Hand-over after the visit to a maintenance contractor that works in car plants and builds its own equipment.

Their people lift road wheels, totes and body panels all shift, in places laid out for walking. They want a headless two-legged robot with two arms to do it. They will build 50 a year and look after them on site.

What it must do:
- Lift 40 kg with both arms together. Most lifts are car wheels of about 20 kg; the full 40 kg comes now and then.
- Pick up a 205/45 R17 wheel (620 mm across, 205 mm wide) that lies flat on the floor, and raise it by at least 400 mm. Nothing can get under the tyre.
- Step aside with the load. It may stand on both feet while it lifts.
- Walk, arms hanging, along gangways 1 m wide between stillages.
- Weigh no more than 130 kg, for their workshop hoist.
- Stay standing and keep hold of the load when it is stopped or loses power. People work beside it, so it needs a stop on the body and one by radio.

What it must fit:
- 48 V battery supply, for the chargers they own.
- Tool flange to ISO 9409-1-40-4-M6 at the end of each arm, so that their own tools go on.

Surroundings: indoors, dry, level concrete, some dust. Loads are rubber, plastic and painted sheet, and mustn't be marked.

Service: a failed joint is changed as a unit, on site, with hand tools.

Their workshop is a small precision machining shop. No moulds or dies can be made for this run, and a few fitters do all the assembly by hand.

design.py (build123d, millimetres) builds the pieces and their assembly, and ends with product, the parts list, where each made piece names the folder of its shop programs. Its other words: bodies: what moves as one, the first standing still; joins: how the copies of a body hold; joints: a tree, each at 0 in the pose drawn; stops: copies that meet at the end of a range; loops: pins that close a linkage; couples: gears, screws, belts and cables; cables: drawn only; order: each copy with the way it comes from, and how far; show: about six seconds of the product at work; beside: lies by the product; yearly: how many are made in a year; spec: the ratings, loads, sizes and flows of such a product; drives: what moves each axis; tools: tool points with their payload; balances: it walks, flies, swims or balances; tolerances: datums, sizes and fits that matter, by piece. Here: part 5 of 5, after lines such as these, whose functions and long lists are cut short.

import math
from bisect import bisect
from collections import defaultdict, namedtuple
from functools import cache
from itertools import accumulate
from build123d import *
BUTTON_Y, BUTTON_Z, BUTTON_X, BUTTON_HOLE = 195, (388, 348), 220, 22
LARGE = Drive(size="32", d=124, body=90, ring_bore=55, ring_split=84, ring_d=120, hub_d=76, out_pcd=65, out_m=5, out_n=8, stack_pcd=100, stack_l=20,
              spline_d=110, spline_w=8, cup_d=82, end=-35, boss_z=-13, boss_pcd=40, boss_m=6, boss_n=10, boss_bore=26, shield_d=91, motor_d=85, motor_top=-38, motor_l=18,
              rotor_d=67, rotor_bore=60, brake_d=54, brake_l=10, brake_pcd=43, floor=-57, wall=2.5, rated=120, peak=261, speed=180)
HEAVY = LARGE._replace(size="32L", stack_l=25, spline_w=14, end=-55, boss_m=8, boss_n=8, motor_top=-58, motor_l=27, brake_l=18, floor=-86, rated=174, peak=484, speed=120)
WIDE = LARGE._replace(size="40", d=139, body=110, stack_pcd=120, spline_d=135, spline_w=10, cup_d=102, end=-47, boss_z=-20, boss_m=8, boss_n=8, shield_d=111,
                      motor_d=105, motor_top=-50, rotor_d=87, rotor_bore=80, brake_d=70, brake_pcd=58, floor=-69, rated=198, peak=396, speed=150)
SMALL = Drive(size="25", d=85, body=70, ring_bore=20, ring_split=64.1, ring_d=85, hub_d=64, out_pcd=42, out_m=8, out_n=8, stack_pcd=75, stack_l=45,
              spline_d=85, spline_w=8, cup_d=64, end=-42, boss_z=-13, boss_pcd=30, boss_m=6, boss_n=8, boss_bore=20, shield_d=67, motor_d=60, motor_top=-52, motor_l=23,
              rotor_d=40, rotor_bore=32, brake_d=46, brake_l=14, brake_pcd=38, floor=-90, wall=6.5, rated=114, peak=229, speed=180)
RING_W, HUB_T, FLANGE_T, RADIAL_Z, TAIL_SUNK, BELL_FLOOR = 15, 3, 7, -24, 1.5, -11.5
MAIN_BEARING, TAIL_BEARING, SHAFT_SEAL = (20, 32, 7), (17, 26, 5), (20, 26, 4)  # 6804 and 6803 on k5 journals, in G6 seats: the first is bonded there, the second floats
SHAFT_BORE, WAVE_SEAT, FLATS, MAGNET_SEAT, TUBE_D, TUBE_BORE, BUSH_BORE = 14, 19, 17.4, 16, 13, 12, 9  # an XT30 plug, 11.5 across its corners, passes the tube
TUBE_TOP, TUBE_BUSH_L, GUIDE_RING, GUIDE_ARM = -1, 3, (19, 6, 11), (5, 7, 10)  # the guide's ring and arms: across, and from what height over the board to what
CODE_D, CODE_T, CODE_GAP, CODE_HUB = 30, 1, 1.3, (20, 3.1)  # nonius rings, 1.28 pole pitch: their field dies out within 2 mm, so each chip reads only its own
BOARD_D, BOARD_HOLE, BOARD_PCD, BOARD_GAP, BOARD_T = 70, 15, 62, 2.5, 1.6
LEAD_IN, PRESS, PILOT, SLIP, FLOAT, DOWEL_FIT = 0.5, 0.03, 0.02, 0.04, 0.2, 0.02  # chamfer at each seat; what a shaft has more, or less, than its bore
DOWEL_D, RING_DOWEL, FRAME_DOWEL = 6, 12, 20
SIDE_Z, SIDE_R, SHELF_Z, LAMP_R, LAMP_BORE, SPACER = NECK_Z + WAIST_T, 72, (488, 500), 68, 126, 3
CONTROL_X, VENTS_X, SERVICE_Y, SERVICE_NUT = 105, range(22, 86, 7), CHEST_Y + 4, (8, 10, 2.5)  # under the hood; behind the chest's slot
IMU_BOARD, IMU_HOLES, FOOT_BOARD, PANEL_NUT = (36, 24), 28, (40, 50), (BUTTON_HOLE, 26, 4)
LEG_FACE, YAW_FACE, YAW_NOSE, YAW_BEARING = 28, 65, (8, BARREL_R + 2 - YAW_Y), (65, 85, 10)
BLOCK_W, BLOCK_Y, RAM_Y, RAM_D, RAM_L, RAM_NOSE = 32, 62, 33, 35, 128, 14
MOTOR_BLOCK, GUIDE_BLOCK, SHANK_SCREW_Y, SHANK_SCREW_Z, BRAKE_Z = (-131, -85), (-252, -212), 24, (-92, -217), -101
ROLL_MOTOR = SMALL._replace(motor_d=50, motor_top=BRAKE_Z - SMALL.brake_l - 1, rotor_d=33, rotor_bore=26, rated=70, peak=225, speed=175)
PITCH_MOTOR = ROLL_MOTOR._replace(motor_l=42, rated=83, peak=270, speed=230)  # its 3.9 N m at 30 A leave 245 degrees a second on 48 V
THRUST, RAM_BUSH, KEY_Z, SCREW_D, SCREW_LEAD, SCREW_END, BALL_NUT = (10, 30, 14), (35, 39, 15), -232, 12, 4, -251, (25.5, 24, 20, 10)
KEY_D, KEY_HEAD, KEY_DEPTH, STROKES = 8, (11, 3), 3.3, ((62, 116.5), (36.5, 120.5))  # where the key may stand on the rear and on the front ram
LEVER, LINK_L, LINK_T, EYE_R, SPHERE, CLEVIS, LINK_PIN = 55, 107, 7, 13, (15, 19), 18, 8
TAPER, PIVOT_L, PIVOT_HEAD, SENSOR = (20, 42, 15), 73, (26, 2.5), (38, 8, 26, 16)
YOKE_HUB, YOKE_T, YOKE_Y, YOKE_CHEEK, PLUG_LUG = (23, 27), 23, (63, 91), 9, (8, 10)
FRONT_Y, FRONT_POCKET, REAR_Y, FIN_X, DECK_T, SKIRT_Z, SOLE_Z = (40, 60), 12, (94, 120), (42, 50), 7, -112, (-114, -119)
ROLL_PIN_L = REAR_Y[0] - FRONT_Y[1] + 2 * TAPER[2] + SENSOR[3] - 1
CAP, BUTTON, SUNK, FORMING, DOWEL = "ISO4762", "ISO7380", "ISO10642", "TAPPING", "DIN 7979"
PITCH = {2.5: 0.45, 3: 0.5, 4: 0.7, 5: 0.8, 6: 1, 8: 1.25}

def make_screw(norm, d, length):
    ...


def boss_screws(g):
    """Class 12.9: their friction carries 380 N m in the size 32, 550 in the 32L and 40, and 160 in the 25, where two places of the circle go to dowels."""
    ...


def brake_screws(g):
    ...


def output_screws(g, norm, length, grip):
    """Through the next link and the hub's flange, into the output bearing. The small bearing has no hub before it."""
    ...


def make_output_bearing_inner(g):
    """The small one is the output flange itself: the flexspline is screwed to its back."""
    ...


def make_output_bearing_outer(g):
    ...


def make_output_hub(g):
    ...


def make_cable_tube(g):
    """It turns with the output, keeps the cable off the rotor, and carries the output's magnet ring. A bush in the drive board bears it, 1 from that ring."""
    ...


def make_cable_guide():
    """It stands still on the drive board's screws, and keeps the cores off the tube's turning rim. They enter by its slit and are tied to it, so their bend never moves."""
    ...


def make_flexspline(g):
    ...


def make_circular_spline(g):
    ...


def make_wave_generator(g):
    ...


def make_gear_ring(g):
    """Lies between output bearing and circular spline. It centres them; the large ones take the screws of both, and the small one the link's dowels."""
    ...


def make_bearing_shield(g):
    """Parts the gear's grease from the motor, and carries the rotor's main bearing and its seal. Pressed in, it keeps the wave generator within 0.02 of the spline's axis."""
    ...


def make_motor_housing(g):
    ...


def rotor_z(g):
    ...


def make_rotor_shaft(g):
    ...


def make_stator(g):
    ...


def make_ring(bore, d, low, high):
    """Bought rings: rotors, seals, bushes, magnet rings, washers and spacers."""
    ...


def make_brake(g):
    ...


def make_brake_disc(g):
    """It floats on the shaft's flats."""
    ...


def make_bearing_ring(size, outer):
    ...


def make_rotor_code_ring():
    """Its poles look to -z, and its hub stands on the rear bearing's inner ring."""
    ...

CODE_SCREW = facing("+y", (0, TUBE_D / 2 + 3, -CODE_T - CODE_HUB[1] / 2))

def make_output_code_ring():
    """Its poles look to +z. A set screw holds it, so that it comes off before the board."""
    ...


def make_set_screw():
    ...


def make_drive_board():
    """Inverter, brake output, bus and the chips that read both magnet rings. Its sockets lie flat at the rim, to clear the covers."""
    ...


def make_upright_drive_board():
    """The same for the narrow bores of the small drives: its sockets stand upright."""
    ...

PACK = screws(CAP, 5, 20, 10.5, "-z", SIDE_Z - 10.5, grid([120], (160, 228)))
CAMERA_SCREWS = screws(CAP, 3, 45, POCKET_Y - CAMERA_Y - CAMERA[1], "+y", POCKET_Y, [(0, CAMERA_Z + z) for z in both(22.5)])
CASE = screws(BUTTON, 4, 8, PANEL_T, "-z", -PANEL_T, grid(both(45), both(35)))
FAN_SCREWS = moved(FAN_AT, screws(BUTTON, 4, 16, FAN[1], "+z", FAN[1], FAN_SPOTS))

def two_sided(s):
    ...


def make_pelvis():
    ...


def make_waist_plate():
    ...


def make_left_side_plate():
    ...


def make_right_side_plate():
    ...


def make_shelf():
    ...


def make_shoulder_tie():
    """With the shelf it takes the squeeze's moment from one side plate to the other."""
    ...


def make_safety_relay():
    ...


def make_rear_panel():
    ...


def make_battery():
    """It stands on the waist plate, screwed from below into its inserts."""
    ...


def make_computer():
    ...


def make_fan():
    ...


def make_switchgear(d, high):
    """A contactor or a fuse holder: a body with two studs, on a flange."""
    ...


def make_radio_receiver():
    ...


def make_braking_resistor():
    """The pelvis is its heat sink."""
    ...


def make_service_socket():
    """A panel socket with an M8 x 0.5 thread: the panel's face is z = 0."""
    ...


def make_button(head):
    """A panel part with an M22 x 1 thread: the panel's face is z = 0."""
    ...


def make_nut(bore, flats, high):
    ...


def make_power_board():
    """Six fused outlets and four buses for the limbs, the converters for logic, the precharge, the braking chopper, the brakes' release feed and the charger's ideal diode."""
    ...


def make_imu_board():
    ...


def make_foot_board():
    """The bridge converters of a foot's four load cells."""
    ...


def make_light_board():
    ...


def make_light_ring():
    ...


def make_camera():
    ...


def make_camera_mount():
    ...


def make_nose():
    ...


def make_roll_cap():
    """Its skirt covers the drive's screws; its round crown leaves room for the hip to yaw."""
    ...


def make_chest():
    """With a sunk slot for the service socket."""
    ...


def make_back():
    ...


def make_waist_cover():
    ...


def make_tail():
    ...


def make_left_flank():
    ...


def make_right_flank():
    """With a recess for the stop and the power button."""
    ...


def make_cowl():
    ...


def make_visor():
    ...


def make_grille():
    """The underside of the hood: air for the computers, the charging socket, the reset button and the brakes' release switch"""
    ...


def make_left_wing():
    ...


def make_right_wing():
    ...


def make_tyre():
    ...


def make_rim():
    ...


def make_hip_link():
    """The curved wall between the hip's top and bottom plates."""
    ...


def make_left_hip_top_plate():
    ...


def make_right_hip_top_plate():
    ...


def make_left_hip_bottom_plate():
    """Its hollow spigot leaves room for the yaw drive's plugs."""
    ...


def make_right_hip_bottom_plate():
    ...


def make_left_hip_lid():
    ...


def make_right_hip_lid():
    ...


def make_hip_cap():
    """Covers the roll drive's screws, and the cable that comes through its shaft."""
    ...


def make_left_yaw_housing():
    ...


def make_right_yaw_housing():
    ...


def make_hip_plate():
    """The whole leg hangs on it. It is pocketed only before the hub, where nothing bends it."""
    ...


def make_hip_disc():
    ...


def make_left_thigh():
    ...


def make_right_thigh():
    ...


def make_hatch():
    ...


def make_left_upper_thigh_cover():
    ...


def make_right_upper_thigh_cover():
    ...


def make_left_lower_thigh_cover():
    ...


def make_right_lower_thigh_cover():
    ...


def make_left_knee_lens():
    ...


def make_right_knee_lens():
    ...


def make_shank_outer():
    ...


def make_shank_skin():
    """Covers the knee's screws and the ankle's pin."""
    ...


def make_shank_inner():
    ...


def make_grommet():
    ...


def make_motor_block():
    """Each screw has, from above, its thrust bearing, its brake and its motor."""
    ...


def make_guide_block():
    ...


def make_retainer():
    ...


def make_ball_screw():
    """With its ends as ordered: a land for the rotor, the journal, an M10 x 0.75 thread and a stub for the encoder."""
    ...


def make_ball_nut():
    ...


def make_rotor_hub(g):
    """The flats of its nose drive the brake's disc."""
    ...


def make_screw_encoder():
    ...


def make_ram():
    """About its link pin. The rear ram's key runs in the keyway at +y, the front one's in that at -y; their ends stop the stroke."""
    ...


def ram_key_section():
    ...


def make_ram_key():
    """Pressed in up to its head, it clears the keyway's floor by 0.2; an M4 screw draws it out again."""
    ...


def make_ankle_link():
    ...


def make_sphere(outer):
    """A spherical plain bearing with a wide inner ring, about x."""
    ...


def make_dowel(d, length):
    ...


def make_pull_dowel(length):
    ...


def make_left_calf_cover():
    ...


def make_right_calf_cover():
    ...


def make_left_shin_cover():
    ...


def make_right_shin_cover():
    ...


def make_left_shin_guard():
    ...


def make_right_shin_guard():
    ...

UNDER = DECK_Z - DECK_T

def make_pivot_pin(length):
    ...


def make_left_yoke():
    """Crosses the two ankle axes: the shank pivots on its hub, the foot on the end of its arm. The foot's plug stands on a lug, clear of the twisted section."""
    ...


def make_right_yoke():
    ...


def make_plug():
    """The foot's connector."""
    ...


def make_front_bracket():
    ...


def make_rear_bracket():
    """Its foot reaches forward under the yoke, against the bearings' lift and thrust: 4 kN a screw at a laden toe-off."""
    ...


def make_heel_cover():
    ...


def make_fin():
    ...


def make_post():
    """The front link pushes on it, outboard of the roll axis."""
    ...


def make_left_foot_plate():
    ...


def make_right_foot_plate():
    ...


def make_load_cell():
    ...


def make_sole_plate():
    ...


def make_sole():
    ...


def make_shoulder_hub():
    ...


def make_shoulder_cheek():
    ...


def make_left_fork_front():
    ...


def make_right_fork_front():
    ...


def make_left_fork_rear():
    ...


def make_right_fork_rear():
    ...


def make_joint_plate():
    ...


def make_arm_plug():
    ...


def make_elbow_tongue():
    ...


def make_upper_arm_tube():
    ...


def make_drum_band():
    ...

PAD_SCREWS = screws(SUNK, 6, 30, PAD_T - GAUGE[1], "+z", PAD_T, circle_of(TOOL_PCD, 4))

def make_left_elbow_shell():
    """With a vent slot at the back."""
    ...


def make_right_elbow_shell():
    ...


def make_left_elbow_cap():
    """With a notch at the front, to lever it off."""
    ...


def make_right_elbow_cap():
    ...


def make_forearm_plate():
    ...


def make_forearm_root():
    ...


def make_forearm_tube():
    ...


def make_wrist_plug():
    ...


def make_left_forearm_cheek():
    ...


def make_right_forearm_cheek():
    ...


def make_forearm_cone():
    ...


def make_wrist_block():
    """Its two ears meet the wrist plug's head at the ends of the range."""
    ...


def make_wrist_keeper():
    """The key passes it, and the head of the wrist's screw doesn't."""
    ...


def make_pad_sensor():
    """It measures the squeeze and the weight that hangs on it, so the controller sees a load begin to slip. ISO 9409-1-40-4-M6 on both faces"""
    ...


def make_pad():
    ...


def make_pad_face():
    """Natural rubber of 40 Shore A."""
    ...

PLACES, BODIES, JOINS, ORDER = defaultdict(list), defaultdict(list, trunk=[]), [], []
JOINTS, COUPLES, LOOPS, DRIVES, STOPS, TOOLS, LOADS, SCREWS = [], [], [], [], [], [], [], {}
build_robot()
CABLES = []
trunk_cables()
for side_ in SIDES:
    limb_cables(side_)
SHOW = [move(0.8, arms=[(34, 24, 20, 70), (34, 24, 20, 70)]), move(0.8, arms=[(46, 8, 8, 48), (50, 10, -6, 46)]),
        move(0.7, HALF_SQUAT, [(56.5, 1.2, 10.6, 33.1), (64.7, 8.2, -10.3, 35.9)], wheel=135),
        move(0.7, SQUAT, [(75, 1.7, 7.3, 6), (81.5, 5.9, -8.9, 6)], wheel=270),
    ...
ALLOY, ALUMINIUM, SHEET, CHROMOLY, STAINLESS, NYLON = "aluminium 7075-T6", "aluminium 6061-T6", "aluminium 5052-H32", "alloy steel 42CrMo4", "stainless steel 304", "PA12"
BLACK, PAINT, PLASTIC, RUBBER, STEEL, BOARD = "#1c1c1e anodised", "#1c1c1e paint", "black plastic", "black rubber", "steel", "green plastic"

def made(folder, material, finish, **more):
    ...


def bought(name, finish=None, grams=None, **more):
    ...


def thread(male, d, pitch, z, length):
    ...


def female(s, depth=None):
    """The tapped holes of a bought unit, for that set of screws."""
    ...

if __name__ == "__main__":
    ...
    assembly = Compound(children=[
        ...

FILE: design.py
        *[place * make_motor_housing(WIDE) for place in PLACES["Motor housing 40"]],  # Motor housing 40
        *[place * make_rotor_shaft(WIDE) for place in PLACES["Rotor shaft 40"]],  # Rotor shaft 40
        *[place * make_cable_tube(WIDE) for place in PLACES["Cable tube 40"]],  # Cable tube 40
        *[place * make_flexspline(WIDE) for place in PLACES["Flexspline 40"]],  # Flexspline 40
        *[place * make_circular_spline(WIDE) for place in PLACES["Circular spline 40"]],  # Circular spline 40
        *[place * make_wave_generator(WIDE) for place in PLACES["Wave generator 40"]],  # Wave generator 40
        *[place * make_stator(WIDE) for place in PLACES["Stator 40"]],  # Stator 40
        *[place * make_ring(WIDE.rotor_bore, WIDE.rotor_d, *rotor_z(WIDE)) for place in PLACES["Rotor 40"]],  # Rotor 40
        *[place * make_brake(WIDE) for place in PLACES["Brake 40"]],  # Brake 40
        *[place * make_brake_disc(WIDE) for place in PLACES["Brake disc 40"]],  # Brake disc 40
        *[place * make_output_hub(SMALL) for place in PLACES["Output hub 25"]],  # Output hub 25
        *[place * make_gear_ring(SMALL) for place in PLACES["Gear ring 25"]],  # Gear ring 25
        *[place * make_bearing_shield(SMALL) for place in PLACES["Bearing shield 25"]],  # Bearing shield 25
        *[place * make_motor_housing(SMALL) for place in PLACES["Motor housing 25"]],  # Motor housing 25
        *[place * make_rotor_shaft(SMALL) for place in PLACES["Rotor shaft 25"]],  # Rotor shaft 25
        *[place * make_cable_tube(SMALL) for place in PLACES["Cable tube 25"]],  # Cable tube 25
        *[place * make_output_bearing_inner(SMALL) for place in PLACES["Output bearing inner ring 25"]],  # Output bearing inner ring 25
        *[place * make_output_bearing_outer(SMALL) for place in PLACES["Output bearing outer ring 25"]],  # Output bearing outer ring 25
        *[place * make_flexspline(SMALL) for place in PLACES["Flexspline 25"]],  # Flexspline 25
        *[place * make_circular_spline(SMALL) for place in PLACES["Circular spline 25"]],  # Circular spline 25
        *[place * make_wave_generator(SMALL) for place in PLACES["Wave generator 25"]],  # Wave generator 25
        *[place * make_stator(SMALL) for place in PLACES["Stator 25"]],  # Stator 25
        *[place * make_ring(SMALL.rotor_bore, SMALL.rotor_d, *rotor_z(SMALL)) for place in PLACES["Rotor 25"]],  # Rotor 25
        *[place * make_brake(SMALL) for place in PLACES["Brake 25"]],  # Brake 25
        *[place * make_brake_disc(SMALL) for place in PLACES["Brake disc 25"]],  # Brake disc 25
        *[place * make_bearing_ring(TAIL_BEARING, outer=True) for place in PLACES["Bearing 6803 outer ring"]],  # Bearing 6803 outer ring
        *[place * make_bearing_ring(TAIL_BEARING, outer=False) for place in PLACES["Bearing 6803 inner ring"]],  # Bearing 6803 inner ring
        *[place * make_bearing_ring(MAIN_BEARING, outer=True) for place in PLACES["Bearing 6804 outer ring"]],  # Bearing 6804 outer ring
        *[place * make_bearing_ring(MAIN_BEARING, outer=False) for place in PLACES["Bearing 6804 inner ring"]],  # Bearing 6804 inner ring
        *[place * make_bearing_ring(YAW_BEARING, outer=True) for place in PLACES["Bearing 6813 outer ring"]],  # Bearing 6813 outer ring
        *[place * make_bearing_ring(YAW_BEARING, outer=False) for place in PLACES["Bearing 6813 inner ring"]],  # Bearing 6813 inner ring
        *[place * make_stator(ROLL_MOTOR) for place in PLACES["Ankle stator"]],  # Ankle stator
        *[place * make_stator(PITCH_MOTOR) for place in PLACES["Ankle pitch stator"]],  # Ankle pitch stator
        *[place * make_ring(ROLL_MOTOR.rotor_bore, ROLL_MOTOR.rotor_d, *rotor_z(ROLL_MOTOR)) for place in PLACES["Ankle rotor"]],  # Ankle rotor
        *[place * make_ring(PITCH_MOTOR.rotor_bore, PITCH_MOTOR.rotor_d, *rotor_z(PITCH_MOTOR)) for place in PLACES["Ankle pitch rotor"]],  # Ankle pitch rotor
        *[place * make_ring(BUSH_BORE, TUBE_D + 0.1, 0, HUB_T) for place in PLACES["Cable bush"]],  # Cable bush
        *[place * make_ring(TUBE_D + SLIP, BOARD_HOLE - SLIP, 0, TUBE_BUSH_L) for place in PLACES["Tube bush"]],  # Tube bush
        *[place * make_cable_guide() for place in PLACES["Cable guide"]],  # Cable guide
        *[place * make_ring(*SHAFT_SEAL[:2], 0, SHAFT_SEAL[2]) for place in PLACES["Shaft seal"]],  # Shaft seal
        *[place * make_rotor_code_ring() for place in PLACES["Rotor magnet ring"]],  # Rotor magnet ring
        *[place * make_output_code_ring() for place in PLACES["Output magnet ring"]],  # Output magnet ring
        *[place * make_set_screw() for place in PLACES["Set screw M2x3"]],  # Set screw M2x3
        *[place * make_drive_board() for place in PLACES["Drive board"]],  # Drive board
        *[place * make_upright_drive_board() for place in PLACES["Upright drive board"]],  # Upright drive board
        *[place * make_foot_board() for place in PLACES["Foot board"]],  # Foot board
        *[place * make_power_board() for place in PLACES["Power board"]],  # Power board
        *[place * make_light_board() for place in PLACES["Light board"]],  # Light board
        *[place * make_imu_board() for place in PLACES["Inertial board"]],  # Inertial board
        *[place * make_pelvis() for place in PLACES["Pelvis"]],  # Pelvis
        *[place * make_hip_link() for place in PLACES["Hip link"]],  # Hip link
        *[place * make_left_hip_top_plate() for place in PLACES["Left hip top plate"]],  # Left hip top plate
        *[place * make_right_hip_top_plate() for place in PLACES["Right hip top plate"]],  # Right hip top plate
        *[place * make_left_hip_bottom_plate() for place in PLACES["Left hip bottom plate"]],  # Left hip bottom plate
        *[place * make_right_hip_bottom_plate() for place in PLACES["Right hip bottom plate"]],  # Right hip bottom plate
        *[place * make_left_yaw_housing() for place in PLACES["Left yaw housing"]],  # Left yaw housing
        *[place * make_right_yaw_housing() for place in PLACES["Right yaw housing"]],  # Right yaw housing
        *[place * make_hip_plate() for place in PLACES["Hip plate"]],  # Hip plate
        *[place * make_left_thigh() for place in PLACES["Left thigh"]],  # Left thigh
        *[place * make_right_thigh() for place in PLACES["Right thigh"]],  # Right thigh
        *[place * make_motor_block() for place in PLACES["Motor block"]],  # Motor block
        *[place * make_guide_block() for place in PLACES["Guide block"]],  # Guide block
        *[place * make_left_yoke() for place in PLACES["Left yoke"]],  # Left yoke
        *[place * make_right_yoke() for place in PLACES["Right yoke"]],  # Right yoke
        *[place * make_front_bracket() for place in PLACES["Front bracket"]],  # Front bracket
        *[place * make_rear_bracket() for place in PLACES["Rear bracket"]],  # Rear bracket
        *[place * make_fin() for place in PLACES["Fin"]],  # Fin
        *[place * make_post() for place in PLACES["Post"]],  # Post
        *[place * make_left_foot_plate() for place in PLACES["Left foot plate"]],  # Left foot plate

        *[place * make_right_foot_plate() for place in PLACES["Right foot plate"]],  # Right foot plate
        *[place * make_ankle_link() for place in PLACES["Ankle link"]],  # Ankle link
        *[place * make_rotor_hub(ROLL_MOTOR) for place in PLACES["Rotor hub"]],  # Rotor hub
        *[place * make_rotor_hub(PITCH_MOTOR) for place in PLACES["Long rotor hub"]],  # Long rotor hub
        *[place * make_shoulder_hub() for place in PLACES["Shoulder hub"]],  # Shoulder hub
        *[place * make_shoulder_cheek() for place in PLACES["Shoulder cheek"]],  # Shoulder cheek
        *[place * make_joint_plate() for place in PLACES["Joint plate"]],  # Joint plate
        *[place * make_arm_plug() for place in PLACES["Arm plug"]],  # Arm plug
        *[place * make_elbow_tongue() for place in PLACES["Elbow tongue"]],  # Elbow tongue
        *[place * make_forearm_plate() for place in PLACES["Forearm plate"]],  # Forearm plate
        *[place * make_forearm_root() for place in PLACES["Forearm root"]],  # Forearm root
        *[place * make_wrist_plug() for place in PLACES["Wrist plug"]],  # Wrist plug
        *[place * make_wrist_block() for place in PLACES["Wrist block"]],  # Wrist block
        *[place * make_shank_outer() for place in PLACES["Shank outer plate"]],  # Shank outer plate
        *[place * make_shank_inner() for place in PLACES["Shank inner plate"]],  # Shank inner plate
        *[place * make_waist_plate() for place in PLACES["Waist plate"]],  # Waist plate
        *[place * make_left_side_plate() for place in PLACES["Left side plate"]],  # Left side plate
        *[place * make_right_side_plate() for place in PLACES["Right side plate"]],  # Right side plate
        *[place * make_shelf() for place in PLACES["Shelf"]],  # Shelf
        *[place * make_shoulder_tie() for place in PLACES["Shoulder tie"]],  # Shoulder tie
        *[place * make_upper_arm_tube() for place in PLACES["Upper arm tube"]],  # Upper arm tube
        *[place * make_forearm_tube() for place in PLACES["Forearm tube"]],  # Forearm tube
        *[place * make_pad() for place in PLACES["Pad"]],  # Pad
        *[place * make_rear_panel() for place in PLACES["Rear panel"]],  # Rear panel
        *[place * make_sole_plate() for place in PLACES["Sole plate"]],  # Sole plate
        *[place * make_left_hip_lid() for place in PLACES["Left hip lid"]],  # Left hip lid
        *[place * make_right_hip_lid() for place in PLACES["Right hip lid"]],  # Right hip lid
        *[place * make_hip_disc() for place in PLACES["Hip disc"]],  # Hip disc
        *[place * make_shank_skin() for place in PLACES["Shank skin"]],  # Shank skin
        *[place * make_wrist_keeper() for place in PLACES["Wrist keeper"]],  # Wrist keeper
        *[place * make_retainer() for place in PLACES["Retainer"]],  # Retainer
        *[place * make_ram() for place in PLACES["Ram"]],  # Ram
        *[place * make_pivot_pin(PIVOT_L) for place in PLACES["Pivot pin"]],  # Pivot pin
        *[place * make_pivot_pin(ROLL_PIN_L) for place in PLACES["Roll pin"]],  # Roll pin
        *[place * make_light_ring() for place in PLACES["Light ring"]],  # Light ring
        *[place * make_sole() for place in PLACES["Sole"]],  # Sole
        *[place * make_pad_face() for place in PLACES["Pad face"]],  # Pad face
        *[place * make_camera_mount() for place in PLACES["Camera mount"]],  # Camera mount
        *[place * make_nose() for place in PLACES["Nose"]],  # Nose
        *[place * make_roll_cap() for place in PLACES["Roll cap"]],  # Roll cap
        *[place * make_chest() for place in PLACES["Chest"]],  # Chest
        *[place * make_back() for place in PLACES["Back"]],  # Back
        *[place * make_waist_cover() for place in PLACES["Waist cover"]],  # Waist cover
        *[place * make_tail() for place in PLACES["Tail"]],  # Tail
        *[place * make_left_flank() for place in PLACES["Left flank"]],  # Left flank
        *[place * make_right_flank() for place in PLACES["Right flank"]],  # Right flank
        *[place * make_cowl() for place in PLACES["Cowl"]],  # Cowl
        *[place * make_grille() for place in PLACES["Grille"]],  # Grille
        *[place * make_left_wing() for place in PLACES["Left wing"]],  # Left wing
        *[place * make_right_wing() for place in PLACES["Right wing"]],  # Right wing
        *[place * make_hip_cap() for place in PLACES["Hip cap"]],  # Hip cap
        *[place * make_hatch() for place in PLACES["Hatch"]],  # Hatch
        *[place * make_left_upper_thigh_cover() for place in PLACES["Left upper thigh cover"]],  # Left upper thigh cover
        *[place * make_right_upper_thigh_cover() for place in PLACES["Right upper thigh cover"]],  # Right upper thigh cover
        *[place * make_left_lower_thigh_cover() for place in PLACES["Left lower thigh cover"]],  # Left lower thigh cover
        *[place * make_right_lower_thigh_cover() for place in PLACES["Right lower thigh cover"]],  # Right lower thigh cover
        *[place * make_left_knee_lens() for place in PLACES["Left knee lens"]],  # Left knee lens
        *[place * make_right_knee_lens() for place in PLACES["Right knee lens"]],  # Right knee lens
        *[place * make_left_calf_cover() for place in PLACES["Left calf cover"]],  # Left calf cover
        *[place * make_right_calf_cover() for place in PLACES["Right calf cover"]],  # Right calf cover
        *[place * make_left_shin_cover() for place in PLACES["Left shin cover"]],  # Left shin cover
        *[place * make_right_shin_cover() for place in PLACES["Right shin cover"]],  # Right shin cover
        *[place * make_left_shin_guard() for place in PLACES["Left shin guard"]],  # Left shin guard
        *[place * make_right_shin_guard() for place in PLACES["Right shin guard"]],  # Right shin guard
        *[place * make_heel_cover() for place in PLACES["Heel cover"]],  # Heel cover
        *[place * make_left_fork_front() for place in PLACES["Left fork front"]],  # Left fork front
        *[place * make_right_fork_front() for place in PLACES["Right fork front"]],  # Right fork front
        *[place * make_left_fork_rear() for place in PLACES["Left fork rear"]],  # Left fork rear
        *[place * make_right_fork_rear() for place in PLACES["Right fork rear"]],  # Right fork rear
        *[place * make_drum_band() for place in PLACES["Drum band"]],  # Drum band
        *[place * make_left_elbow_shell() for place in PLACES["Left elbow shell"]],  # Left elbow shell
        *[place * make_right_elbow_shell() for place in PLACES["Right elbow shell"]],  # Right elbow shell
        *[place * make_left_elbow_cap() for place in PLACES["Left elbow cap"]],  # Left elbow cap
        *[place * make_right_elbow_cap() for place in PLACES["Right elbow cap"]],  # Right elbow cap
        *[place * make_left_forearm_cheek() for place in PLACES["Left forearm cheek"]],  # Left forearm cheek
        *[place * make_right_forearm_cheek() for place in PLACES["Right forearm cheek"]],  # Right forearm cheek
        *[place * make_forearm_cone() for place in PLACES["Forearm cone"]],  # Forearm cone
        *[place * make_visor() for place in PLACES["Visor"]],  # Visor
        *[place * make_battery() for place in PLACES["Battery"]],  # Battery
        *[place * make_computer() for place in PLACES["Computer"]],  # Computer
        *[place * make_fan() for place in PLACES["Fan"]],  # Fan
        *[place * make_camera() for place in PLACES["Camera"]],  # Camera
        *[place * make_switchgear(40, 45) for place in PLACES["Contactor"]],  # Contactor
        *[place * make_switchgear(20, 22) for place in PLACES["Fuse"]],  # Fuse
        *[place * make_switchgear(16, 22) for place in PLACES["Service fuse"]],  # Service fuse
        *[place * make_safety_relay() for place in PLACES["Safety relay"]],  # Safety relay
        *[place * make_radio_receiver() for place in PLACES["Radio receiver"]],  # Radio receiver
        *[place * make_braking_resistor() for place in PLACES["Braking resistor"]],  # Braking resistor
        *[place * make_pad_sensor() for place in PLACES["Pad sensor"]],  # Pad sensor
        *[place * make_button(6) for place in PLACES["Stop button"]],  # Stop button
        *[place * make_button(2) for place in PLACES["Power button"]],  # Power button
        *[place * make_button(2) for place in PLACES["Reset button"]],  # Reset button
        *[place * make_button(6) for place in PLACES["Release switch"]],  # Release switch
        *[place * make_button(3) for place in PLACES["Charging socket"]],  # Charging socket
        *[place * make_nut(*PANEL_NUT) for place in PLACES["Panel nut"]],  # Panel nut
        *[place * make_service_socket() for place in PLACES["Service socket"]],  # Service socket
        *[place * make_nut(*SERVICE_NUT) for place in PLACES["Socket nut"]],  # Socket nut
        *[place * make_ring(3.2, 6, 0, SPACER) for place in PLACES["Spacer"]],  # Spacer
        *[place * make_grommet() for place in PLACES["Grommet"]],  # Grommet
        *[place * make_ball_screw() for place in PLACES["Ball screw"]],  # Ball screw
        *[place * make_ball_nut() for place in PLACES["Ball nut"]],  # Ball nut
        *[place * make_bearing_ring(THRUST, outer=True) for place in PLACES["Thrust bearing outer ring"]],  # Thrust bearing outer ring
        *[place * make_bearing_ring(THRUST, outer=False) for place in PLACES["Thrust bearing inner ring"]],  # Thrust bearing inner ring
        *[place * make_nut(THRUST[0], 16, 5) for place in PLACES["Bearing nut"]],  # Bearing nut
        *[place * make_screw_encoder() for place in PLACES["Screw encoder"]],  # Screw encoder
        *[place * make_ring(6 - DOWEL_FIT, 14, MOTOR_BLOCK[1] + 6.5, MOTOR_BLOCK[1] + 10) for place in PLACES["Screw encoder magnet"]],  # Screw encoder magnet
        *[place * make_ring(RAM_BUSH[0], RAM_BUSH[1] + 2 * PRESS, 0, RAM_BUSH[2]) for place in PLACES["Ram bush"]],  # Ram bush
        *[place * make_ram_key() for place in PLACES["Ram key"]],  # Ram key
        *[place * make_dowel(LINK_PIN, CLEVIS + 14) for place in PLACES["Link pin"]],  # Link pin
        *[place * make_pull_dowel(RING_DOWEL) for place in PLACES["Dowel 6x12"]],  # Dowel 6x12
        *[place * make_pull_dowel(FRAME_DOWEL) for place in PLACES["Dowel 6x20"]],  # Dowel 6x20
        *[place * make_sphere(outer=True) for place in PLACES["Spherical bearing race"]],  # Spherical bearing race
        *[place * make_sphere(outer=False) for place in PLACES["Spherical bearing ball"]],  # Spherical bearing ball
        *[place * make_bearing_ring(TAPER, outer=True) for place in PLACES["Ankle bearing cup"]],  # Ankle bearing cup
        *[place * make_bearing_ring(TAPER, outer=False) for place in PLACES["Ankle bearing cone"]],  # Ankle bearing cone
        *[place * make_ring(SENSOR[2] + 0.2, SENSOR[0] - SLIP, 3, 3 + SENSOR[1]) for place in PLACES["Ankle encoder"]],  # Ankle encoder
        *[place * make_ring(TAPER[0], SENSOR[2], 0, SENSOR[3]) for place in PLACES["Ankle encoder hub"]],  # Ankle encoder hub
        *[place * make_ring(TAPER[0], PIVOT_HEAD[0], 0, YOKE_Y[0] - FRONT_Y[1]) for place in PLACES["Pivot spacer"]],  # Pivot spacer
        *[place * make_ring(8.4, 24, 0, 2) for place in PLACES["Pivot washer"]],  # Pivot washer
        *[place * make_plug() for place in PLACES["Foot plug"]],  # Foot plug
        *[place * make_load_cell() for place in PLACES["Load cell"]],  # Load cell
        *[place * make_tyre() for place in PLACES["Tyre"]],  # Tyre
        *[place * make_rim() for place in PLACES["Rim"]],  # Rim
        *[place * make_screw(BUTTON, 2.5, 6) for place in PLACES["Button screw M2.5x6"]],  # Button screw M2.5x6
        *[place * make_screw(BUTTON, 2.5, 10) for place in PLACES["Button screw M2.5x10"]],  # Button screw M2.5x10
        *[place * make_screw(BUTTON, 2.5, 16) for place in PLACES["Button screw M2.5x16"]],  # Button screw M2.5x16
        *[place * make_screw(BUTTON, 3, 8) for place in PLACES["Button screw M3x8"]],  # Button screw M3x8
        *[place * make_screw(BUTTON, 3, 10) for place in PLACES["Button screw M3x10"]],  # Button screw M3x10
        *[place * make_screw(BUTTON, 3, 16) for place in PLACES["Button screw M3x16"]],  # Button screw M3x16
        *[place * make_screw(BUTTON, 3, 25) for place in PLACES["Button screw M3x25"]],  # Button screw M3x25
        *[place * make_screw(BUTTON, 4, 8) for place in PLACES["Button screw M4x8"]],  # Button screw M4x8
        *[place * make_screw(BUTTON, 4, 10) for place in PLACES["Button screw M4x10"]],  # Button screw M4x10
        *[place * make_screw(BUTTON, 4, 12) for place in PLACES["Button screw M4x12"]],  # Button screw M4x12
        *[place * make_screw(BUTTON, 4, 16) for place in PLACES["Button screw M4x16"]],  # Button screw M4x16
        *[place * make_screw(BUTTON, 5, 10) for place in PLACES["Button screw M5x10"]],  # Button screw M5x10
        *[place * make_screw(BUTTON, 8, 16) for place in PLACES["Button screw M8x16"]],  # Button screw M8x16
        *[place * make_screw(BUTTON, 8, 20) for place in PLACES["Button screw M8x20"]],  # Button screw M8x20
        *[place * make_screw(CAP, 3, 12) for place in PLACES["Cap screw M3x12"]],  # Cap screw M3x12
        *[place * make_screw(CAP, 3, 45) for place in PLACES["Cap screw M3x45"]],  # Cap screw M3x45
        *[place * make_screw(CAP, 4, 16) for place in PLACES["Cap screw M4x16"]],  # Cap screw M4x16
        *[place * make_screw(CAP, 4, 20) for place in PLACES["Cap screw M4x20"]],  # Cap screw M4x20
        *[place * make_screw(CAP, 4, 25) for place in PLACES["Cap screw M4x25"]],  # Cap screw M4x25
        *[place * make_screw(CAP, 4, 45) for place in PLACES["Cap screw M4x45"]],  # Cap screw M4x45
        *[place * make_screw(CAP, 5, 16) for place in PLACES["Cap screw M5x16"]],  # Cap screw M5x16
        *[place * make_screw(CAP, 5, 20) for place in PLACES["Cap screw M5x20"]],  # Cap screw M5x20
        *[place * make_screw(CAP, 5, 25) for place in PLACES["Cap screw M5x25"]],  # Cap screw M5x25
        *[place * make_screw(CAP, 5, 30) for place in PLACES["Cap screw M5x30"]],  # Cap screw M5x30
        *[place * make_screw(CAP, 5, 35) for place in PLACES["Cap screw M5x35"]],  # Cap screw M5x35
        *[place * make_screw(CAP, 5, 40) for place in PLACES["Cap screw M5x40"]],  # Cap screw M5x40
        *[place * make_screw(CAP, 5, 45) for place in PLACES["Cap screw M5x45"]],  # Cap screw M5x45
        *[place * make_screw(CAP, 6, 16) for place in PLACES["Cap screw M6x16"]],  # Cap screw M6x16
        *[place * make_screw(CAP, 6, 20) for place in PLACES["Cap screw M6x20"]],  # Cap screw M6x20
        *[place * make_screw(CAP, 6, 25) for place in PLACES["Cap screw M6x25"]],  # Cap screw M6x25
        *[place * make_screw(CAP, 6, 45) for place in PLACES["Cap screw M6x45"]],  # Cap screw M6x45
        *[place * make_screw(CAP, 8, 16) for place in PLACES["Cap screw M8x16"]],  # Cap screw M8x16
        *[place * make_screw(CAP, 8, 20) for place in PLACES["Cap screw M8x20"]],  # Cap screw M8x20
        *[place * make_screw(CAP, 8, 25) for place in PLACES["Cap screw M8x25"]],  # Cap screw M8x25
        *[place * make_screw(CAP, 8, 30) for place in PLACES["Cap screw M8x30"]],  # Cap screw M8x30
        *[place * make_screw(CAP, 8, 40) for place in PLACES["Cap screw M8x40"]],  # Cap screw M8x40
        *[place * make_screw(CAP, 8, 45) for place in PLACES["Cap screw M8x45"]],  # Cap screw M8x45
        *[place * make_screw(FORMING, 2.9, 13) for place in PLACES["Forming screw 2.9x13"]],  # Forming screw 2.9x13
        *[place * make_screw(FORMING, 2.9, 19) for place in PLACES["Forming screw 2.9x19"]],  # Forming screw 2.9x19
        *[place * make_screw(SUNK, 3, 8) for place in PLACES["Countersunk screw M3x8"]],  # Countersunk screw M3x8
        *[place * make_screw(SUNK, 3, 12) for place in PLACES["Countersunk screw M3x12"]],  # Countersunk screw M3x12
        *[place * make_screw(SUNK, 3, 16) for place in PLACES["Countersunk screw M3x16"]],  # Countersunk screw M3x16
        *[place * make_screw(SUNK, 3, 20) for place in PLACES["Countersunk screw M3x20"]],  # Countersunk screw M3x20
        *[place * make_screw(SUNK, 4, 10) for place in PLACES["Countersunk screw M4x10"]],  # Countersunk screw M4x10
        *[place * make_screw(SUNK, 5, 12) for place in PLACES["Countersunk screw M5x12"]],  # Countersunk screw M5x12
        *[place * make_screw(SUNK, 5, 16) for place in PLACES["Countersunk screw M5x16"]],  # Countersunk screw M5x16
        *[place * make_screw(SUNK, 5, 20) for place in PLACES["Countersunk screw M5x20"]],  # Countersunk screw M5x20
        *[place * make_screw(SUNK, 5, 25) for place in PLACES["Countersunk screw M5x25"]],  # Countersunk screw M5x25
        *[place * make_screw(SUNK, 6, 30) for place in PLACES["Countersunk screw M6x30"]],  # Countersunk screw M6x30
        *[place * make_screw(SUNK, 8, 30) for place in PLACES["Countersunk screw M8x30"]],  # Countersunk screw M8x30
    ])

product = {
    "name": "Wandercraft headless biped for lifting in car plants",
    "yearly": 50,
    "pieces": {
        "Output hub 32": made("output_hub_32", ALLOY, BLACK),
        "Gear ring 32": made("gear_ring_32", ALLOY, BLACK),
        "Bearing shield 32": made("bearing_shield_32", ALLOY, BLACK),
        "Motor housing 32": made("motor_housing_32", ALLOY, BLACK),
        "Rotor shaft 32": made("rotor_shaft_32", CHROMOLY, STEEL),
        "Cable tube 32": made("cable_tube_32", STAINLESS, STEEL),
        "Motor housing 32B": made("motor_housing_32b", ALLOY, BLACK),
        "Rotor shaft 32B": made("rotor_shaft_32b", CHROMOLY, STEEL),
        "Cable tube 32B": made("cable_tube_32b", STAINLESS, STEEL),
        "Output bearing inner ring 32": bought("crossed roller bearing RU85, 55 x 120 x 15, sealed", STEEL, 340, threads=female(output_screws(LARGE, CAP, RING_W, 0))),
        "Output bearing outer ring 32": bought("crossed roller bearing RU85, 55 x 120 x 15, sealed", STEEL, 660),
        "Flexspline 32": bought("strain wave gear set, flat, size 32, 160:1", STEEL, 110),
        "Circular spline 32": bought("strain wave gear set, flat, size 32, 160:1", STEEL, 240),
        "Wave generator 32": bought("strain wave gear set, flat, size 32, 160:1", STEEL, 160),
        "Stator 32": bought("frameless motor 85 x 18, 48 V 450 W, 1.0 N m rated, 2.7 N m peak, with thermistor", "copper", 340),
        "Rotor 32": bought("frameless motor 85 x 18, 48 V 450 W, 1.0 N m rated, 2.7 N m peak, with thermistor", STEEL, 75),
        "Brake 32": bought("spring-applied brake 54 x 10, 48 V 6 W, 1.5 N m", STEEL, 110, threads=female(brake_screws(LARGE), 6.2)),
        "Brake disc 32": bought("spring-applied brake 54 x 10, 48 V 6 W, 1.5 N m", STEEL, 25),
        "Output hub 32L": made("output_hub_32l", ALLOY, BLACK),
        "Gear ring 32L": made("gear_ring_32l", ALLOY, BLACK),
        "Motor housing 32L": made("motor_housing_32l", ALLOY, BLACK),
        "Rotor shaft 32L": made("rotor_shaft_32l", CHROMOLY, STEEL),
        "Cable tube 32L": made("cable_tube_32l", STAINLESS, STEEL),
        "Flexspline 32L": bought("strain wave gear set, high torque, size 32, 160:1", STEEL, 165),
        "Circular spline 32L": bought("strain wave gear set, high torque, size 32, 160:1", STEEL, 430),
        "Wave generator 32L": bought("strain wave gear set, high torque, size 32, 160:1", STEEL, 295),
        "Stator 32L": bought("frameless motor 85 x 27, 48 V 600 W, 1.45 N m rated, 4.1 N m peak, with thermistor", "copper", 490),
        "Rotor 32L": bought("frameless motor 85 x 27, 48 V 600 W, 1.45 N m rated, 4.1 N m peak, with thermistor", STEEL, 115),
        "Brake 32L": bought("spring-applied brake 54 x 18, 48 V 8 W, 3 N m", STEEL, 200, threads=female(brake_screws(HEAVY), 6.2)),
        "Brake disc 32L": bought("spring-applied brake 54 x 18, 48 V 8 W, 3 N m", STEEL, 25),
        "Output hub 40": made("output_hub_40", ALLOY, BLACK),
        "Gear ring 40": made("gear_ring_40", ALLOY, BLACK),
        "Bearing shield 40": made("bearing_shield_40", ALLOY, BLACK),
        "Motor housing 40": made("motor_housing_40", ALLOY, BLACK),
        "Rotor shaft 40": made("rotor_shaft_40", CHROMOLY, STEEL),
        "Cable tube 40": made("cable_tube_40", STAINLESS, STEEL),
        "Flexspline 40": bought("strain wave gear set, flat, size 40, 160:1", STEEL, 190),
        "Circular spline 40": bought("strain wave gear set, flat, size 40, 160:1", STEEL, 440),
        "Wave generator 40": bought("strain wave gear set, flat, size 40, 160:1", STEEL, 290),
        "Stator 40": bought("frameless motor 105 x 18, 48 V 700 W, 1.65 N m rated, 3.3 N m peak, with thermistor", "copper", 450),
        "Rotor 40": bought("frameless motor 105 x 18, 48 V 700 W, 1.65 N m rated, 3.3 N m peak, with thermistor", STEEL, 105),
        "Brake 40": bought("spring-applied brake 70 x 10, 48 V 8 W, 3 N m", STEEL, 180, threads=female(brake_screws(WIDE), 6.2)),
        "Brake disc 40": bought("spring-applied brake 70 x 10, 48 V 8 W, 3 N m", STEEL, 45),
        "Output hub 25": made("output_hub_25", ALLOY, BLACK),
        "Gear ring 25": made("gear_ring_25", ALLOY, BLACK),
        "Bearing shield 25": made("bearing_shield_25", ALLOY, BLACK),
        "Motor housing 25": made("motor_housing_25", ALLOY, BLACK),
        "Rotor shaft 25": made("rotor_shaft_25", CHROMOLY, STEEL),
        "Cable tube 25": made("cable_tube_25", STAINLESS, STEEL),
        "Output bearing inner ring 25": bought("crossed roller output bearing for size 25 cup gears, 20 x 85 x 18, sealed", STEEL, 300,
                                               threads=female(boss_screws(SMALL)) + female(output_screws(SMALL, CAP, 12, HUB_T), 13.5)),
        "Output bearing outer ring 25": bought("crossed roller output bearing for size 25 cup gears, 20 x 85 x 18, sealed", STEEL, 215),
        "Flexspline 25": bought("strain wave gear set, high torque, size 25, 160:1", STEEL, 95),
        "Circular spline 25": bought("strain wave gear set, high torque, size 25, 160:1", STEEL, 140),
        "Wave generator 25": bought("strain wave gear set, high torque, size 25, 160:1", STEEL, 125),
        "Stator 25": bought("frameless motor 60 x 23, 48 V 400 W, 0.95 N m rated, 2.7 N m peak, with thermistor", "copper", 215),
        "Rotor 25": bought("frameless motor 60 x 23, 48 V 400 W, 0.95 N m rated, 2.7 N m peak, with thermistor", STEEL, 55),
        "Brake 25": bought("spring-applied brake 46 x 14, 48 V 7 W, 2 N m", STEEL, 110, threads=female(brake_screws(SMALL), 6.2)),
        "Brake disc 25": bought("spring-applied brake 46 x 14, 48 V 7 W, 2 N m", STEEL, 20),
        "Bearing 6803 outer ring": bought("BEARING 6803"),
        "Bearing 6803 inner ring": bought("BEARING 6803"),
        "Bearing 6804 outer ring": bought("BEARING 6804"),
        "Bearing 6804 inner ring": bought("BEARING 6804"),
        "Bearing 6813 outer ring": bought("thin ball bearing 6813-2RS, 65 x 85 x 10", STEEL, 82),
        "Bearing 6813 inner ring": bought("thin ball bearing 6813-2RS, 65 x 85 x 10", STEEL, 46),
        "Ankle stator": bought("frameless motor 50 x 23, 48 V 300 W, 0.55 N m rated, 1.8 N m peak, with thermistor", "copper", 140),
        "Ankle rotor": bought("frameless motor 50 x 23, 48 V 300 W, 0.55 N m rated, 1.8 N m peak, with thermistor", STEEL, 40),
        "Ankle pitch stator": bought("frameless motor 50 x 42, 48 V 550 W, 1.2 N m rated, 3.9 N m peak, with thermistor", "copper", 270),
        "Ankle pitch rotor": bought("frameless motor 50 x 42, 48 V 550 W, 1.2 N m rated, 3.9 N m peak, with thermistor", STEEL, 85),
        "Cable bush": bought("slit rubber cable bush 9 x 13 x 3", RUBBER, 0.2, material="rubber EPDM"),
        "Tube bush": bought("polyamide plain bush 13 x 15 x 3", PLASTIC, 0.15, material="PA6"),
        "Cable guide": made("cable_guide", NYLON, PLASTIC),
        "Shaft seal": bought("shaft seal 20 x 26 x 4, NBR", RUBBER, 2, material="rubber NBR"),
        "Rotor magnet ring": bought("axial nonius magnet ring 30, 32 pole pairs, on a 16 hub", STEEL, 4),
        "Output magnet ring": bought("axial nonius magnet ring 30, 32 pole pairs, on a 13 clamp hub", STEEL, 6,
                                     threads=[{"male": False, "d": 2, "pitch": 0.4, "from": [0, CODE_HUB[0] / 2, CODE_SCREW.position.Z], "to": [0, TUBE_D / 2, CODE_SCREW.position.Z]}]),
        "Set screw M2x3": bought("ISO4026 M2x3"),
        "Drive board": made("drive_board", "FR4", BOARD),
        "Upright drive board": made("upright_drive_board", "FR4", BOARD),
        "Foot board": made("foot_board", "FR4", BOARD),
        "Power board": made("power_board", "FR4", BOARD),
        "Light board": made("light_board", "FR4", BOARD),
        "Inertial board": made("inertial_board", "FR4", BOARD),
        "Pelvis": made("pelvis", ALLOY, BLACK),
        "Hip link": made("hip_link", ALLOY, BLACK),
        "Left hip top plate": made("left_hip_top_plate", ALLOY, BLACK),
        "Right hip top plate": made("right_hip_top_plate", ALLOY, BLACK),
        "Left hip bottom plate": made("left_hip_bottom_plate", ALLOY, BLACK),
        "Right hip bottom plate": made("right_hip_bottom_plate", ALLOY, BLACK),
        "Left yaw housing": made("left_yaw_housing", ALLOY, BLACK),
        "Right yaw housing": made("right_yaw_housing", ALLOY, BLACK),
        "Hip plate": made("hip_plate", ALLOY, BLACK),
        "Left thigh": made("left_thigh", ALLOY, BLACK),
        "Right thigh": made("right_thigh", ALLOY, BLACK),
        "Motor block": made("motor_block", ALLOY, BLACK),
        "Guide block": made("guide_block", ALLOY, BLACK),
        "Left yoke": made("left_yoke", ALLOY, BLACK),
        "Right yoke": made("right_yoke", ALLOY, BLACK),
        "Front bracket": made("front_bracket", ALLOY, BLACK),
        "Rear bracket": made("rear_bracket", ALLOY, BLACK),
        "Fin": made("fin", ALLOY, BLACK),
        "Post": made("post", ALLOY, BLACK),
        "Left foot plate": made("left_foot_plate", ALLOY, BLACK),
        "Right foot plate": made("right_foot_plate", ALLOY, BLACK),
        "Ankle link": made("ankle_link", ALLOY, BLACK),
        "Rotor hub": made("rotor_hub", ALLOY, BLACK),
        "Long rotor hub": made("long_rotor_hub", ALLOY, BLACK),
        "Shoulder hub": made("shoulder_hub", ALLOY, BLACK),
        "Shoulder cheek": made("shoulder_cheek", ALLOY, BLACK),
        "Joint plate": made("joint_plate", ALLOY, BLACK),
        "Arm plug": made("arm_plug", ALLOY, BLACK),
        "Elbow tongue": made("elbow_tongue", ALLOY, BLACK),
        "Forearm plate": made("forearm_plate", ALLOY, BLACK),
        "Forearm root": made("forearm_root", ALLOY, BLACK),
        "Wrist plug": made("wrist_plug", ALLOY, BLACK),
        "Wrist block": made("wrist_block", ALLOY, BLACK),
        "Shank outer plate": made("shank_outer_plate", ALLOY, BLACK),
        "Shank inner plate": made("shank_inner_plate", ALLOY, BLACK),
        "Waist plate": made("waist_plate", ALUMINIUM, BLACK),
        "Left side plate": made("left_side_plate", ALUMINIUM, BLACK),
        "Right side plate": made("right_side_plate", ALUMINIUM, BLACK),
        "Shelf": made("shelf", ALUMINIUM, BLACK),
        "Shoulder tie": made("shoulder_tie", ALUMINIUM, BLACK),
        "Upper arm tube": made("upper_arm_tube", ALUMINIUM, BLACK),
        "Forearm tube": made("forearm_tube", ALUMINIUM, BLACK),
        "Pad": made("pad", ALUMINIUM, BLACK),
        "Rear panel": made("rear_panel", SHEET, BLACK),
        "Sole plate": made("sole_plate", SHEET, BLACK),
        "Left hip lid": made("left_hip_lid", SHEET, BLACK),
        "Right hip lid": made("right_hip_lid", SHEET, BLACK),
        "Hip disc": made("hip_disc", SHEET, BLACK),
        "Shank skin": made("shank_skin", SHEET, BLACK),
        "Wrist keeper": made("wrist_keeper", SHEET, BLACK),
        "Retainer": made("retainer", ALLOY, BLACK),
        "Ram": made("ram", ALLOY, "aluminium", threads=[thread(False, BALL_NUT[2], 1, RAM_L - BALL_NUT[1], -BALL_NUT[3] - 2)]),
        "Pivot pin": made("pivot_pin", CHROMOLY, "blackened steel"),
        "Roll pin": made("roll_pin", CHROMOLY, "blackened steel"),
        "Light ring": made("light_ring", "acrylic", "#eaf7d4 plastic"),
        "Sole": made("sole", "rubber NBR", RUBBER),
        "Pad face": made("pad_face", "rubber NR", RUBBER),
        "Camera mount": made("camera_mount", NYLON, PAINT),
        "Nose": made("nose", NYLON, PAINT),
        "Roll cap": made("roll_cap", NYLON, PAINT),
        "Chest": made("chest", NYLON, PAINT),
        "Back": made("back", NYLON, PAINT),
        "Waist cover": made("waist_cover", NYLON, PAINT),
        "Tail": made("tail", NYLON, PAINT),
        "Left flank": made("left_flank", NYLON, PAINT),
        "Right flank": made("right_flank", NYLON, PAINT),
        "Cowl": made("cowl", NYLON, PAINT),
        "Grille": made("grille", NYLON, PAINT),
        "Left wing": made("left_wing", NYLON, PAINT),
        "Right wing": made("right_wing", NYLON, PAINT),
        "Hip cap": made("hip_cap", NYLON, PAINT),
        "Hatch": made("hatch", NYLON, PAINT),
        "Left upper thigh cover": made("left_upper_thigh_cover", NYLON, PAINT),
        "Right upper thigh cover": made("right_upper_thigh_cover", NYLON, PAINT),
        "Left lower thigh cover": made("left_lower_thigh_cover", NYLON, PAINT),
        "Right lower thigh cover": made("right_lower_thigh_cover", NYLON, PAINT),
        "Left knee lens": made("left_knee_lens", NYLON, PAINT),
        "Right knee lens": made("right_knee_lens", NYLON, PAINT),
        "Left calf cover": made("left_calf_cover", NYLON, PAINT),
        "Right calf cover": made("right_calf_cover", NYLON, PAINT),
        "Left shin cover": made("left_shin_cover", NYLON, PAINT),
        "Right shin cover": made("right_shin_cover", NYLON, PAINT),
        "Left shin guard": made("left_shin_guard", NYLON, PAINT),
        "Right shin guard": made("right_shin_guard", NYLON, PAINT),
        "Heel cover": made("heel_cover", NYLON, PAINT),
        "Left fork front": made("left_fork_front", NYLON, PAINT),
        "Right fork front": made("right_fork_front", NYLON, PAINT),
        "Left fork rear": made("left_fork_rear", NYLON, PAINT),
        "Right fork rear": made("right_fork_rear", NYLON, PAINT),
        "Drum band": made("drum_band", NYLON, PAINT),
        "Left elbow shell": made("left_elbow_shell", NYLON, PAINT),
        "Right elbow shell": made("right_elbow_shell", NYLON, PAINT),
        "Left elbow cap": made("left_elbow_cap", NYLON, PAINT),
        "Right elbow cap": made("right_elbow_cap", NYLON, PAINT),
        "Left forearm cheek": made("left_forearm_cheek", NYLON, PAINT),
        "Right forearm cheek": made("right_forearm_cheek", NYLON, PAINT),
        "Forearm cone": made("forearm_cone", NYLON, PAINT),
        "Visor": made("visor", NYLON, "#050505 paint"),
        "Battery": bought("lithium-ion battery pack 13S, 48 V 20 Ah 80 A, with protection board and thermistor", PLASTIC, 6200, threads=female(two_sided(PACK))),

        "Computer": bought("embedded computer 12 V 25 W in a finned case, with four CAN FD ports, two Ethernet ports, Wi-Fi and digital inputs", "aluminium", 450, threads=female(CASE) + female(FAN_SCREWS)),
        "Fan": bought("fan 60 x 10, 12 V 1.5 W", PLASTIC, 25),
        "Camera": bought("stereo depth camera 90 x 25 x 25, USB 5 V 3 W", PLASTIC, 75, threads=female(CAMERA_SCREWS, 0.5 + CAMERA_SCREWS.length - CAMERA_SCREWS.grip)),
        "Contactor": bought("DC contactor 100 A, 48 V coil, with mirror contact", PLASTIC, 190),
        "Fuse": bought("fuse holder with 80 A 58 V fuse", PLASTIC, 60),
        "Service fuse": bought("fuse holder with 15 A 58 V fuse", PLASTIC, 35),
        "Safety relay": bought("two-channel safety relay 48 V, monitored reset, one instant and two delayed contacts 48 V 6 A", PLASTIC, 230),
        "Radio receiver": bought("radio stop receiver 48 V, two safe contacts, with its hand-held stop and start transmitter", PLASTIC, 60),
        "Braking resistor": bought("braking resistor 2.2 ohm 100 W, 5 kJ pulse, in an aluminium case", "aluminium", 90),
        "Pad sensor": bought("six-axis force sensor 54 x 17, 1000 N 40 N m, 5 V, SPI", BLACK, 130, threads=female(PAD_SCREWS)),
        "Stop button": bought("stop button M22, latching, two NC contacts 48 V 2 A", PLASTIC, 35, threads=[thread(True, BUTTON_HOLE, 1, 0, -14)]),
        "Power button": bought("push switch M22, latching, 48 V 2 A", STEEL, 30, threads=[thread(True, BUTTON_HOLE, 1, 0, -14)]),
        "Reset button": bought("push button M22, momentary, 48 V 2 A", STEEL, 30, threads=[thread(True, BUTTON_HOLE, 1, 0, -14)]),
        "Release switch": bought("selector switch M22, three positions, spring return to the middle, 48 V 2 A", PLASTIC, 35, threads=[thread(True, BUTTON_HOLE, 1, 0, -14)]),
        "Charging socket": bought("charging socket M22, 60 V 15 A, keyed", PLASTIC, 25, threads=[thread(True, BUTTON_HOLE, 1, 0, -14)]),
        "Panel nut": bought("panel nut M22 x 1", STEEL, 6, threads=[thread(False, BUTTON_HOLE, 1, 0, PANEL_NUT[2])]),
        "Service socket": bought("M8 Ethernet panel socket, 4 poles", STEEL, 4, threads=[thread(True, SERVICE_NUT[0], 0.5, 0, -8)]),
        "Socket nut": bought("panel nut M8 x 0.5", STEEL, 1, threads=[thread(False, SERVICE_NUT[0], 0.5, 0, SERVICE_NUT[2])]),
        "Spacer": bought("nylon spacer 3.2 x 6 x 3", PLASTIC, 0.1, material="PA6"),
        "Grommet": bought("cable grommet 7 x 10, for a 7 mm wall", RUBBER, 1, material="rubber EPDM"),
        "Ball screw": bought("ball screw 12 x 4 with nut, ends machined", STEEL, 130, threads=[thread(True, THRUST[0], 0.75, MOTOR_BLOCK[1], 6.5)]),
        "Ball nut": bought("ball screw 12 x 4 with nut, ends machined", STEEL, 95, threads=[thread(True, BALL_NUT[2], 1, RAM_L - BALL_NUT[1], -BALL_NUT[3])]),
        "Thrust bearing outer ring": bought("double-row angular contact bearing 3200, 10 x 30 x 14", STEEL, 36),
        "Thrust bearing inner ring": bought("double-row angular contact bearing 3200, 10 x 30 x 14", STEEL, 14),
        "Bearing nut": bought("ISO4035 M10x0.75"),
        "Screw encoder": bought("magnetic kit encoder 28 mm, 5 V", PLASTIC, 10),
        "Screw encoder magnet": bought("magnetic kit encoder 28 mm, 5 V", STEEL, 3),
        "Ram bush": bought("steel-backed PTFE plain bush 35 x 39 x 15", STEEL, 25),
        "Ram key": made("ram_key", CHROMOLY, "blackened steel", threads=[thread(False, 4, PITCH[4], KEY_HEAD[1], ram_key_section()[-1][1] - KEY_HEAD[1])]),
        "Link pin": bought("ISO2338 8x32"),
        "Dowel 6x12": bought("hardened pull dowel DIN 7979 6 x 12", STEEL, 2),
        "Dowel 6x20": bought("hardened pull dowel DIN 7979 6 x 20", STEEL, 3.8),
        "Spherical bearing race": bought("spherical plain bearing 8 x 19, wide inner ring", STEEL, 7),
        "Spherical bearing ball": bought("spherical plain bearing 8 x 19, wide inner ring", STEEL, 9),
        "Ankle bearing cup": bought("tapered roller bearing 32004, 20 x 42 x 15, sealed", STEEL, 62),
        "Ankle bearing cone": bought("tapered roller bearing 32004, 20 x 42 x 15, sealed", STEEL, 36),
        "Ankle encoder": bought("hollow-shaft absolute encoder 20 x 38, 5 V", PLASTIC, 12),
        "Ankle encoder hub": bought("hollow-shaft absolute encoder 20 x 38, 5 V", STEEL, 26),
        "Pivot spacer": bought("DIN 988 support washer 20 x 26 x 3", STEEL, 5),
        "Pivot washer": bought("DIN 9021 washer M8", STEEL, 6),
        "Foot plug": bought("M8 connector, 8 poles, keyed, socket with its plug", PLASTIC, 15, threads=[thread(True, 8, 1.25, 0, -10)]),
        "Load cell": bought("button load cell 30 x 19, 2 kN, 5 V bridge", STEEL, 70, threads=[thread(False, 5, 0.8, 0, 9), thread(False, 5, 0.8, UNDER - SOLE_Z[0], -7)]),
        "Tyre": bought("car wheel 205/45 R17", RUBBER, 9000, prop=True),
        "Rim": bought("car wheel 205/45 R17", "#7c7d80 paint", 9500, prop=True),
        **{piece: bought(norm) for piece, norm in SCREWS.items()},
        **{f"Countersunk screw M5x{length}": {"bought": f"ISO10642 M5x{length}", "finish": "zinc steel"} for length in (16, 25)},
    },
    "bodies": dict(BODIES),
    # Every screw, nut and ball nut is set with threadlocker. What is glued on a shaft or in a seat is bonded with retaining compound.
    "joins": JOINS,
    # The dowel holes of these pairs get their last reaming through both pieces, clamped together, and each pair stays a pair.
    "tolerances": {"together": [[one, other.format(side)] for side in ("Left", "Right") for one, other in (
        ("Hip link", "{} hip top plate"), ("Hip link", "{} hip bottom plate"), ("Front bracket", "{} foot plate"), ("Rear bracket", "{} foot plate"), ("Waist plate", "{} side plate"))]
        + [["Waist plate", "Pelvis"]]},
    "joints": JOINTS,
    "stops": STOPS,
    "loops": LOOPS,
    "couples": COUPLES,
    "drives": DRIVES,
    "tools": TOOLS,
    "balances": True,
    "beside": ["Tyre-1", "Rim-1"],
    "order": ORDER,
    # Rails. Battery 48 V, 80 A -> fuse 80 A -> two contactors in series -> power board -> six outlets with 15 A fuses: each arm, each hip, each knee with its ankle.
    # The second contactor closes half a second after the first, once a PTC across it has charged the drives' capacitors.
    # Braking: from 56.5 V down to 55.3 V a chopper on the power board puts the resistor across the drives' rail. It takes 1450 W, against the 1000 of four joints that brake at once.
    # Service: battery -> fuse 15 A -> power board. From there: fuse 3 A -> power button -> safety relay, radio receiver and two converters, 12 V 3 A each, for a computer with its fan
    # and a light board; USB 5 V: camera. The outside 54.6 V 5 A charger feeds it through an ideal diode, 0.1 W, so its socket's pins are dead; the pack's own board ends the charge.
    # Stop: the button's two contacts and the radio receiver's lie in series at the safety relay. It tells the left computer at once, which sets both feet down and halts; 1.5 s later
    # it drops both contactors. It closes them only when the reset button is pressed, and if their mirror contacts have closed. All twenty axes have spring-applied brakes.
    # Release: battery -> fuse 3 A -> release switch -> the third core of the arms' or of the legs' buses -> every brake on them. It works with the contactors open and the computers off,
    # only while the switch is held, and feeds no motor. The legs are freed only with the trunk held up.
    # Data: the left computer's four CAN FD ports -> power board, with the terminators -> one bus for each limb; Ethernet joins the two computers.
    # The operator commands the robot by Wi-Fi, or by a lead in the chest's service socket, which ends on the right computer.
    # A limb's feeds and bus run in one sheath from drive board to drive board, and as loose cores through the shafts; the knee's feed passes the hip's three boards. Ties aren't drawn
    # The last drive board of each limb takes a 120 ohm plug in its free bus socket
    # Plugs and cores bear 15 A, and 30 A for seconds; the controller keeps each feed's mean to 700 W. A motor takes its 30 A peak at low speed, when its board draws far less.
    # Each drive board feeds its motor and its brake, and reads the thermistor and two magnet rings; in the shank, the screw's encoder and the ankle's.
    # The foot board converts the four load cells and, with the roll encoder, answers on SPI through the eight-pole foot plug (5 V).
    # The inertial boards hang on the knee's and the arm rotation's drive board, and the pad sensor (5 V) on the elbow's.
    "cables": CABLES,
    "show": SHOW,
    "spec": {"grams": 100000, "volts": 48, "loads": LOADS},
}
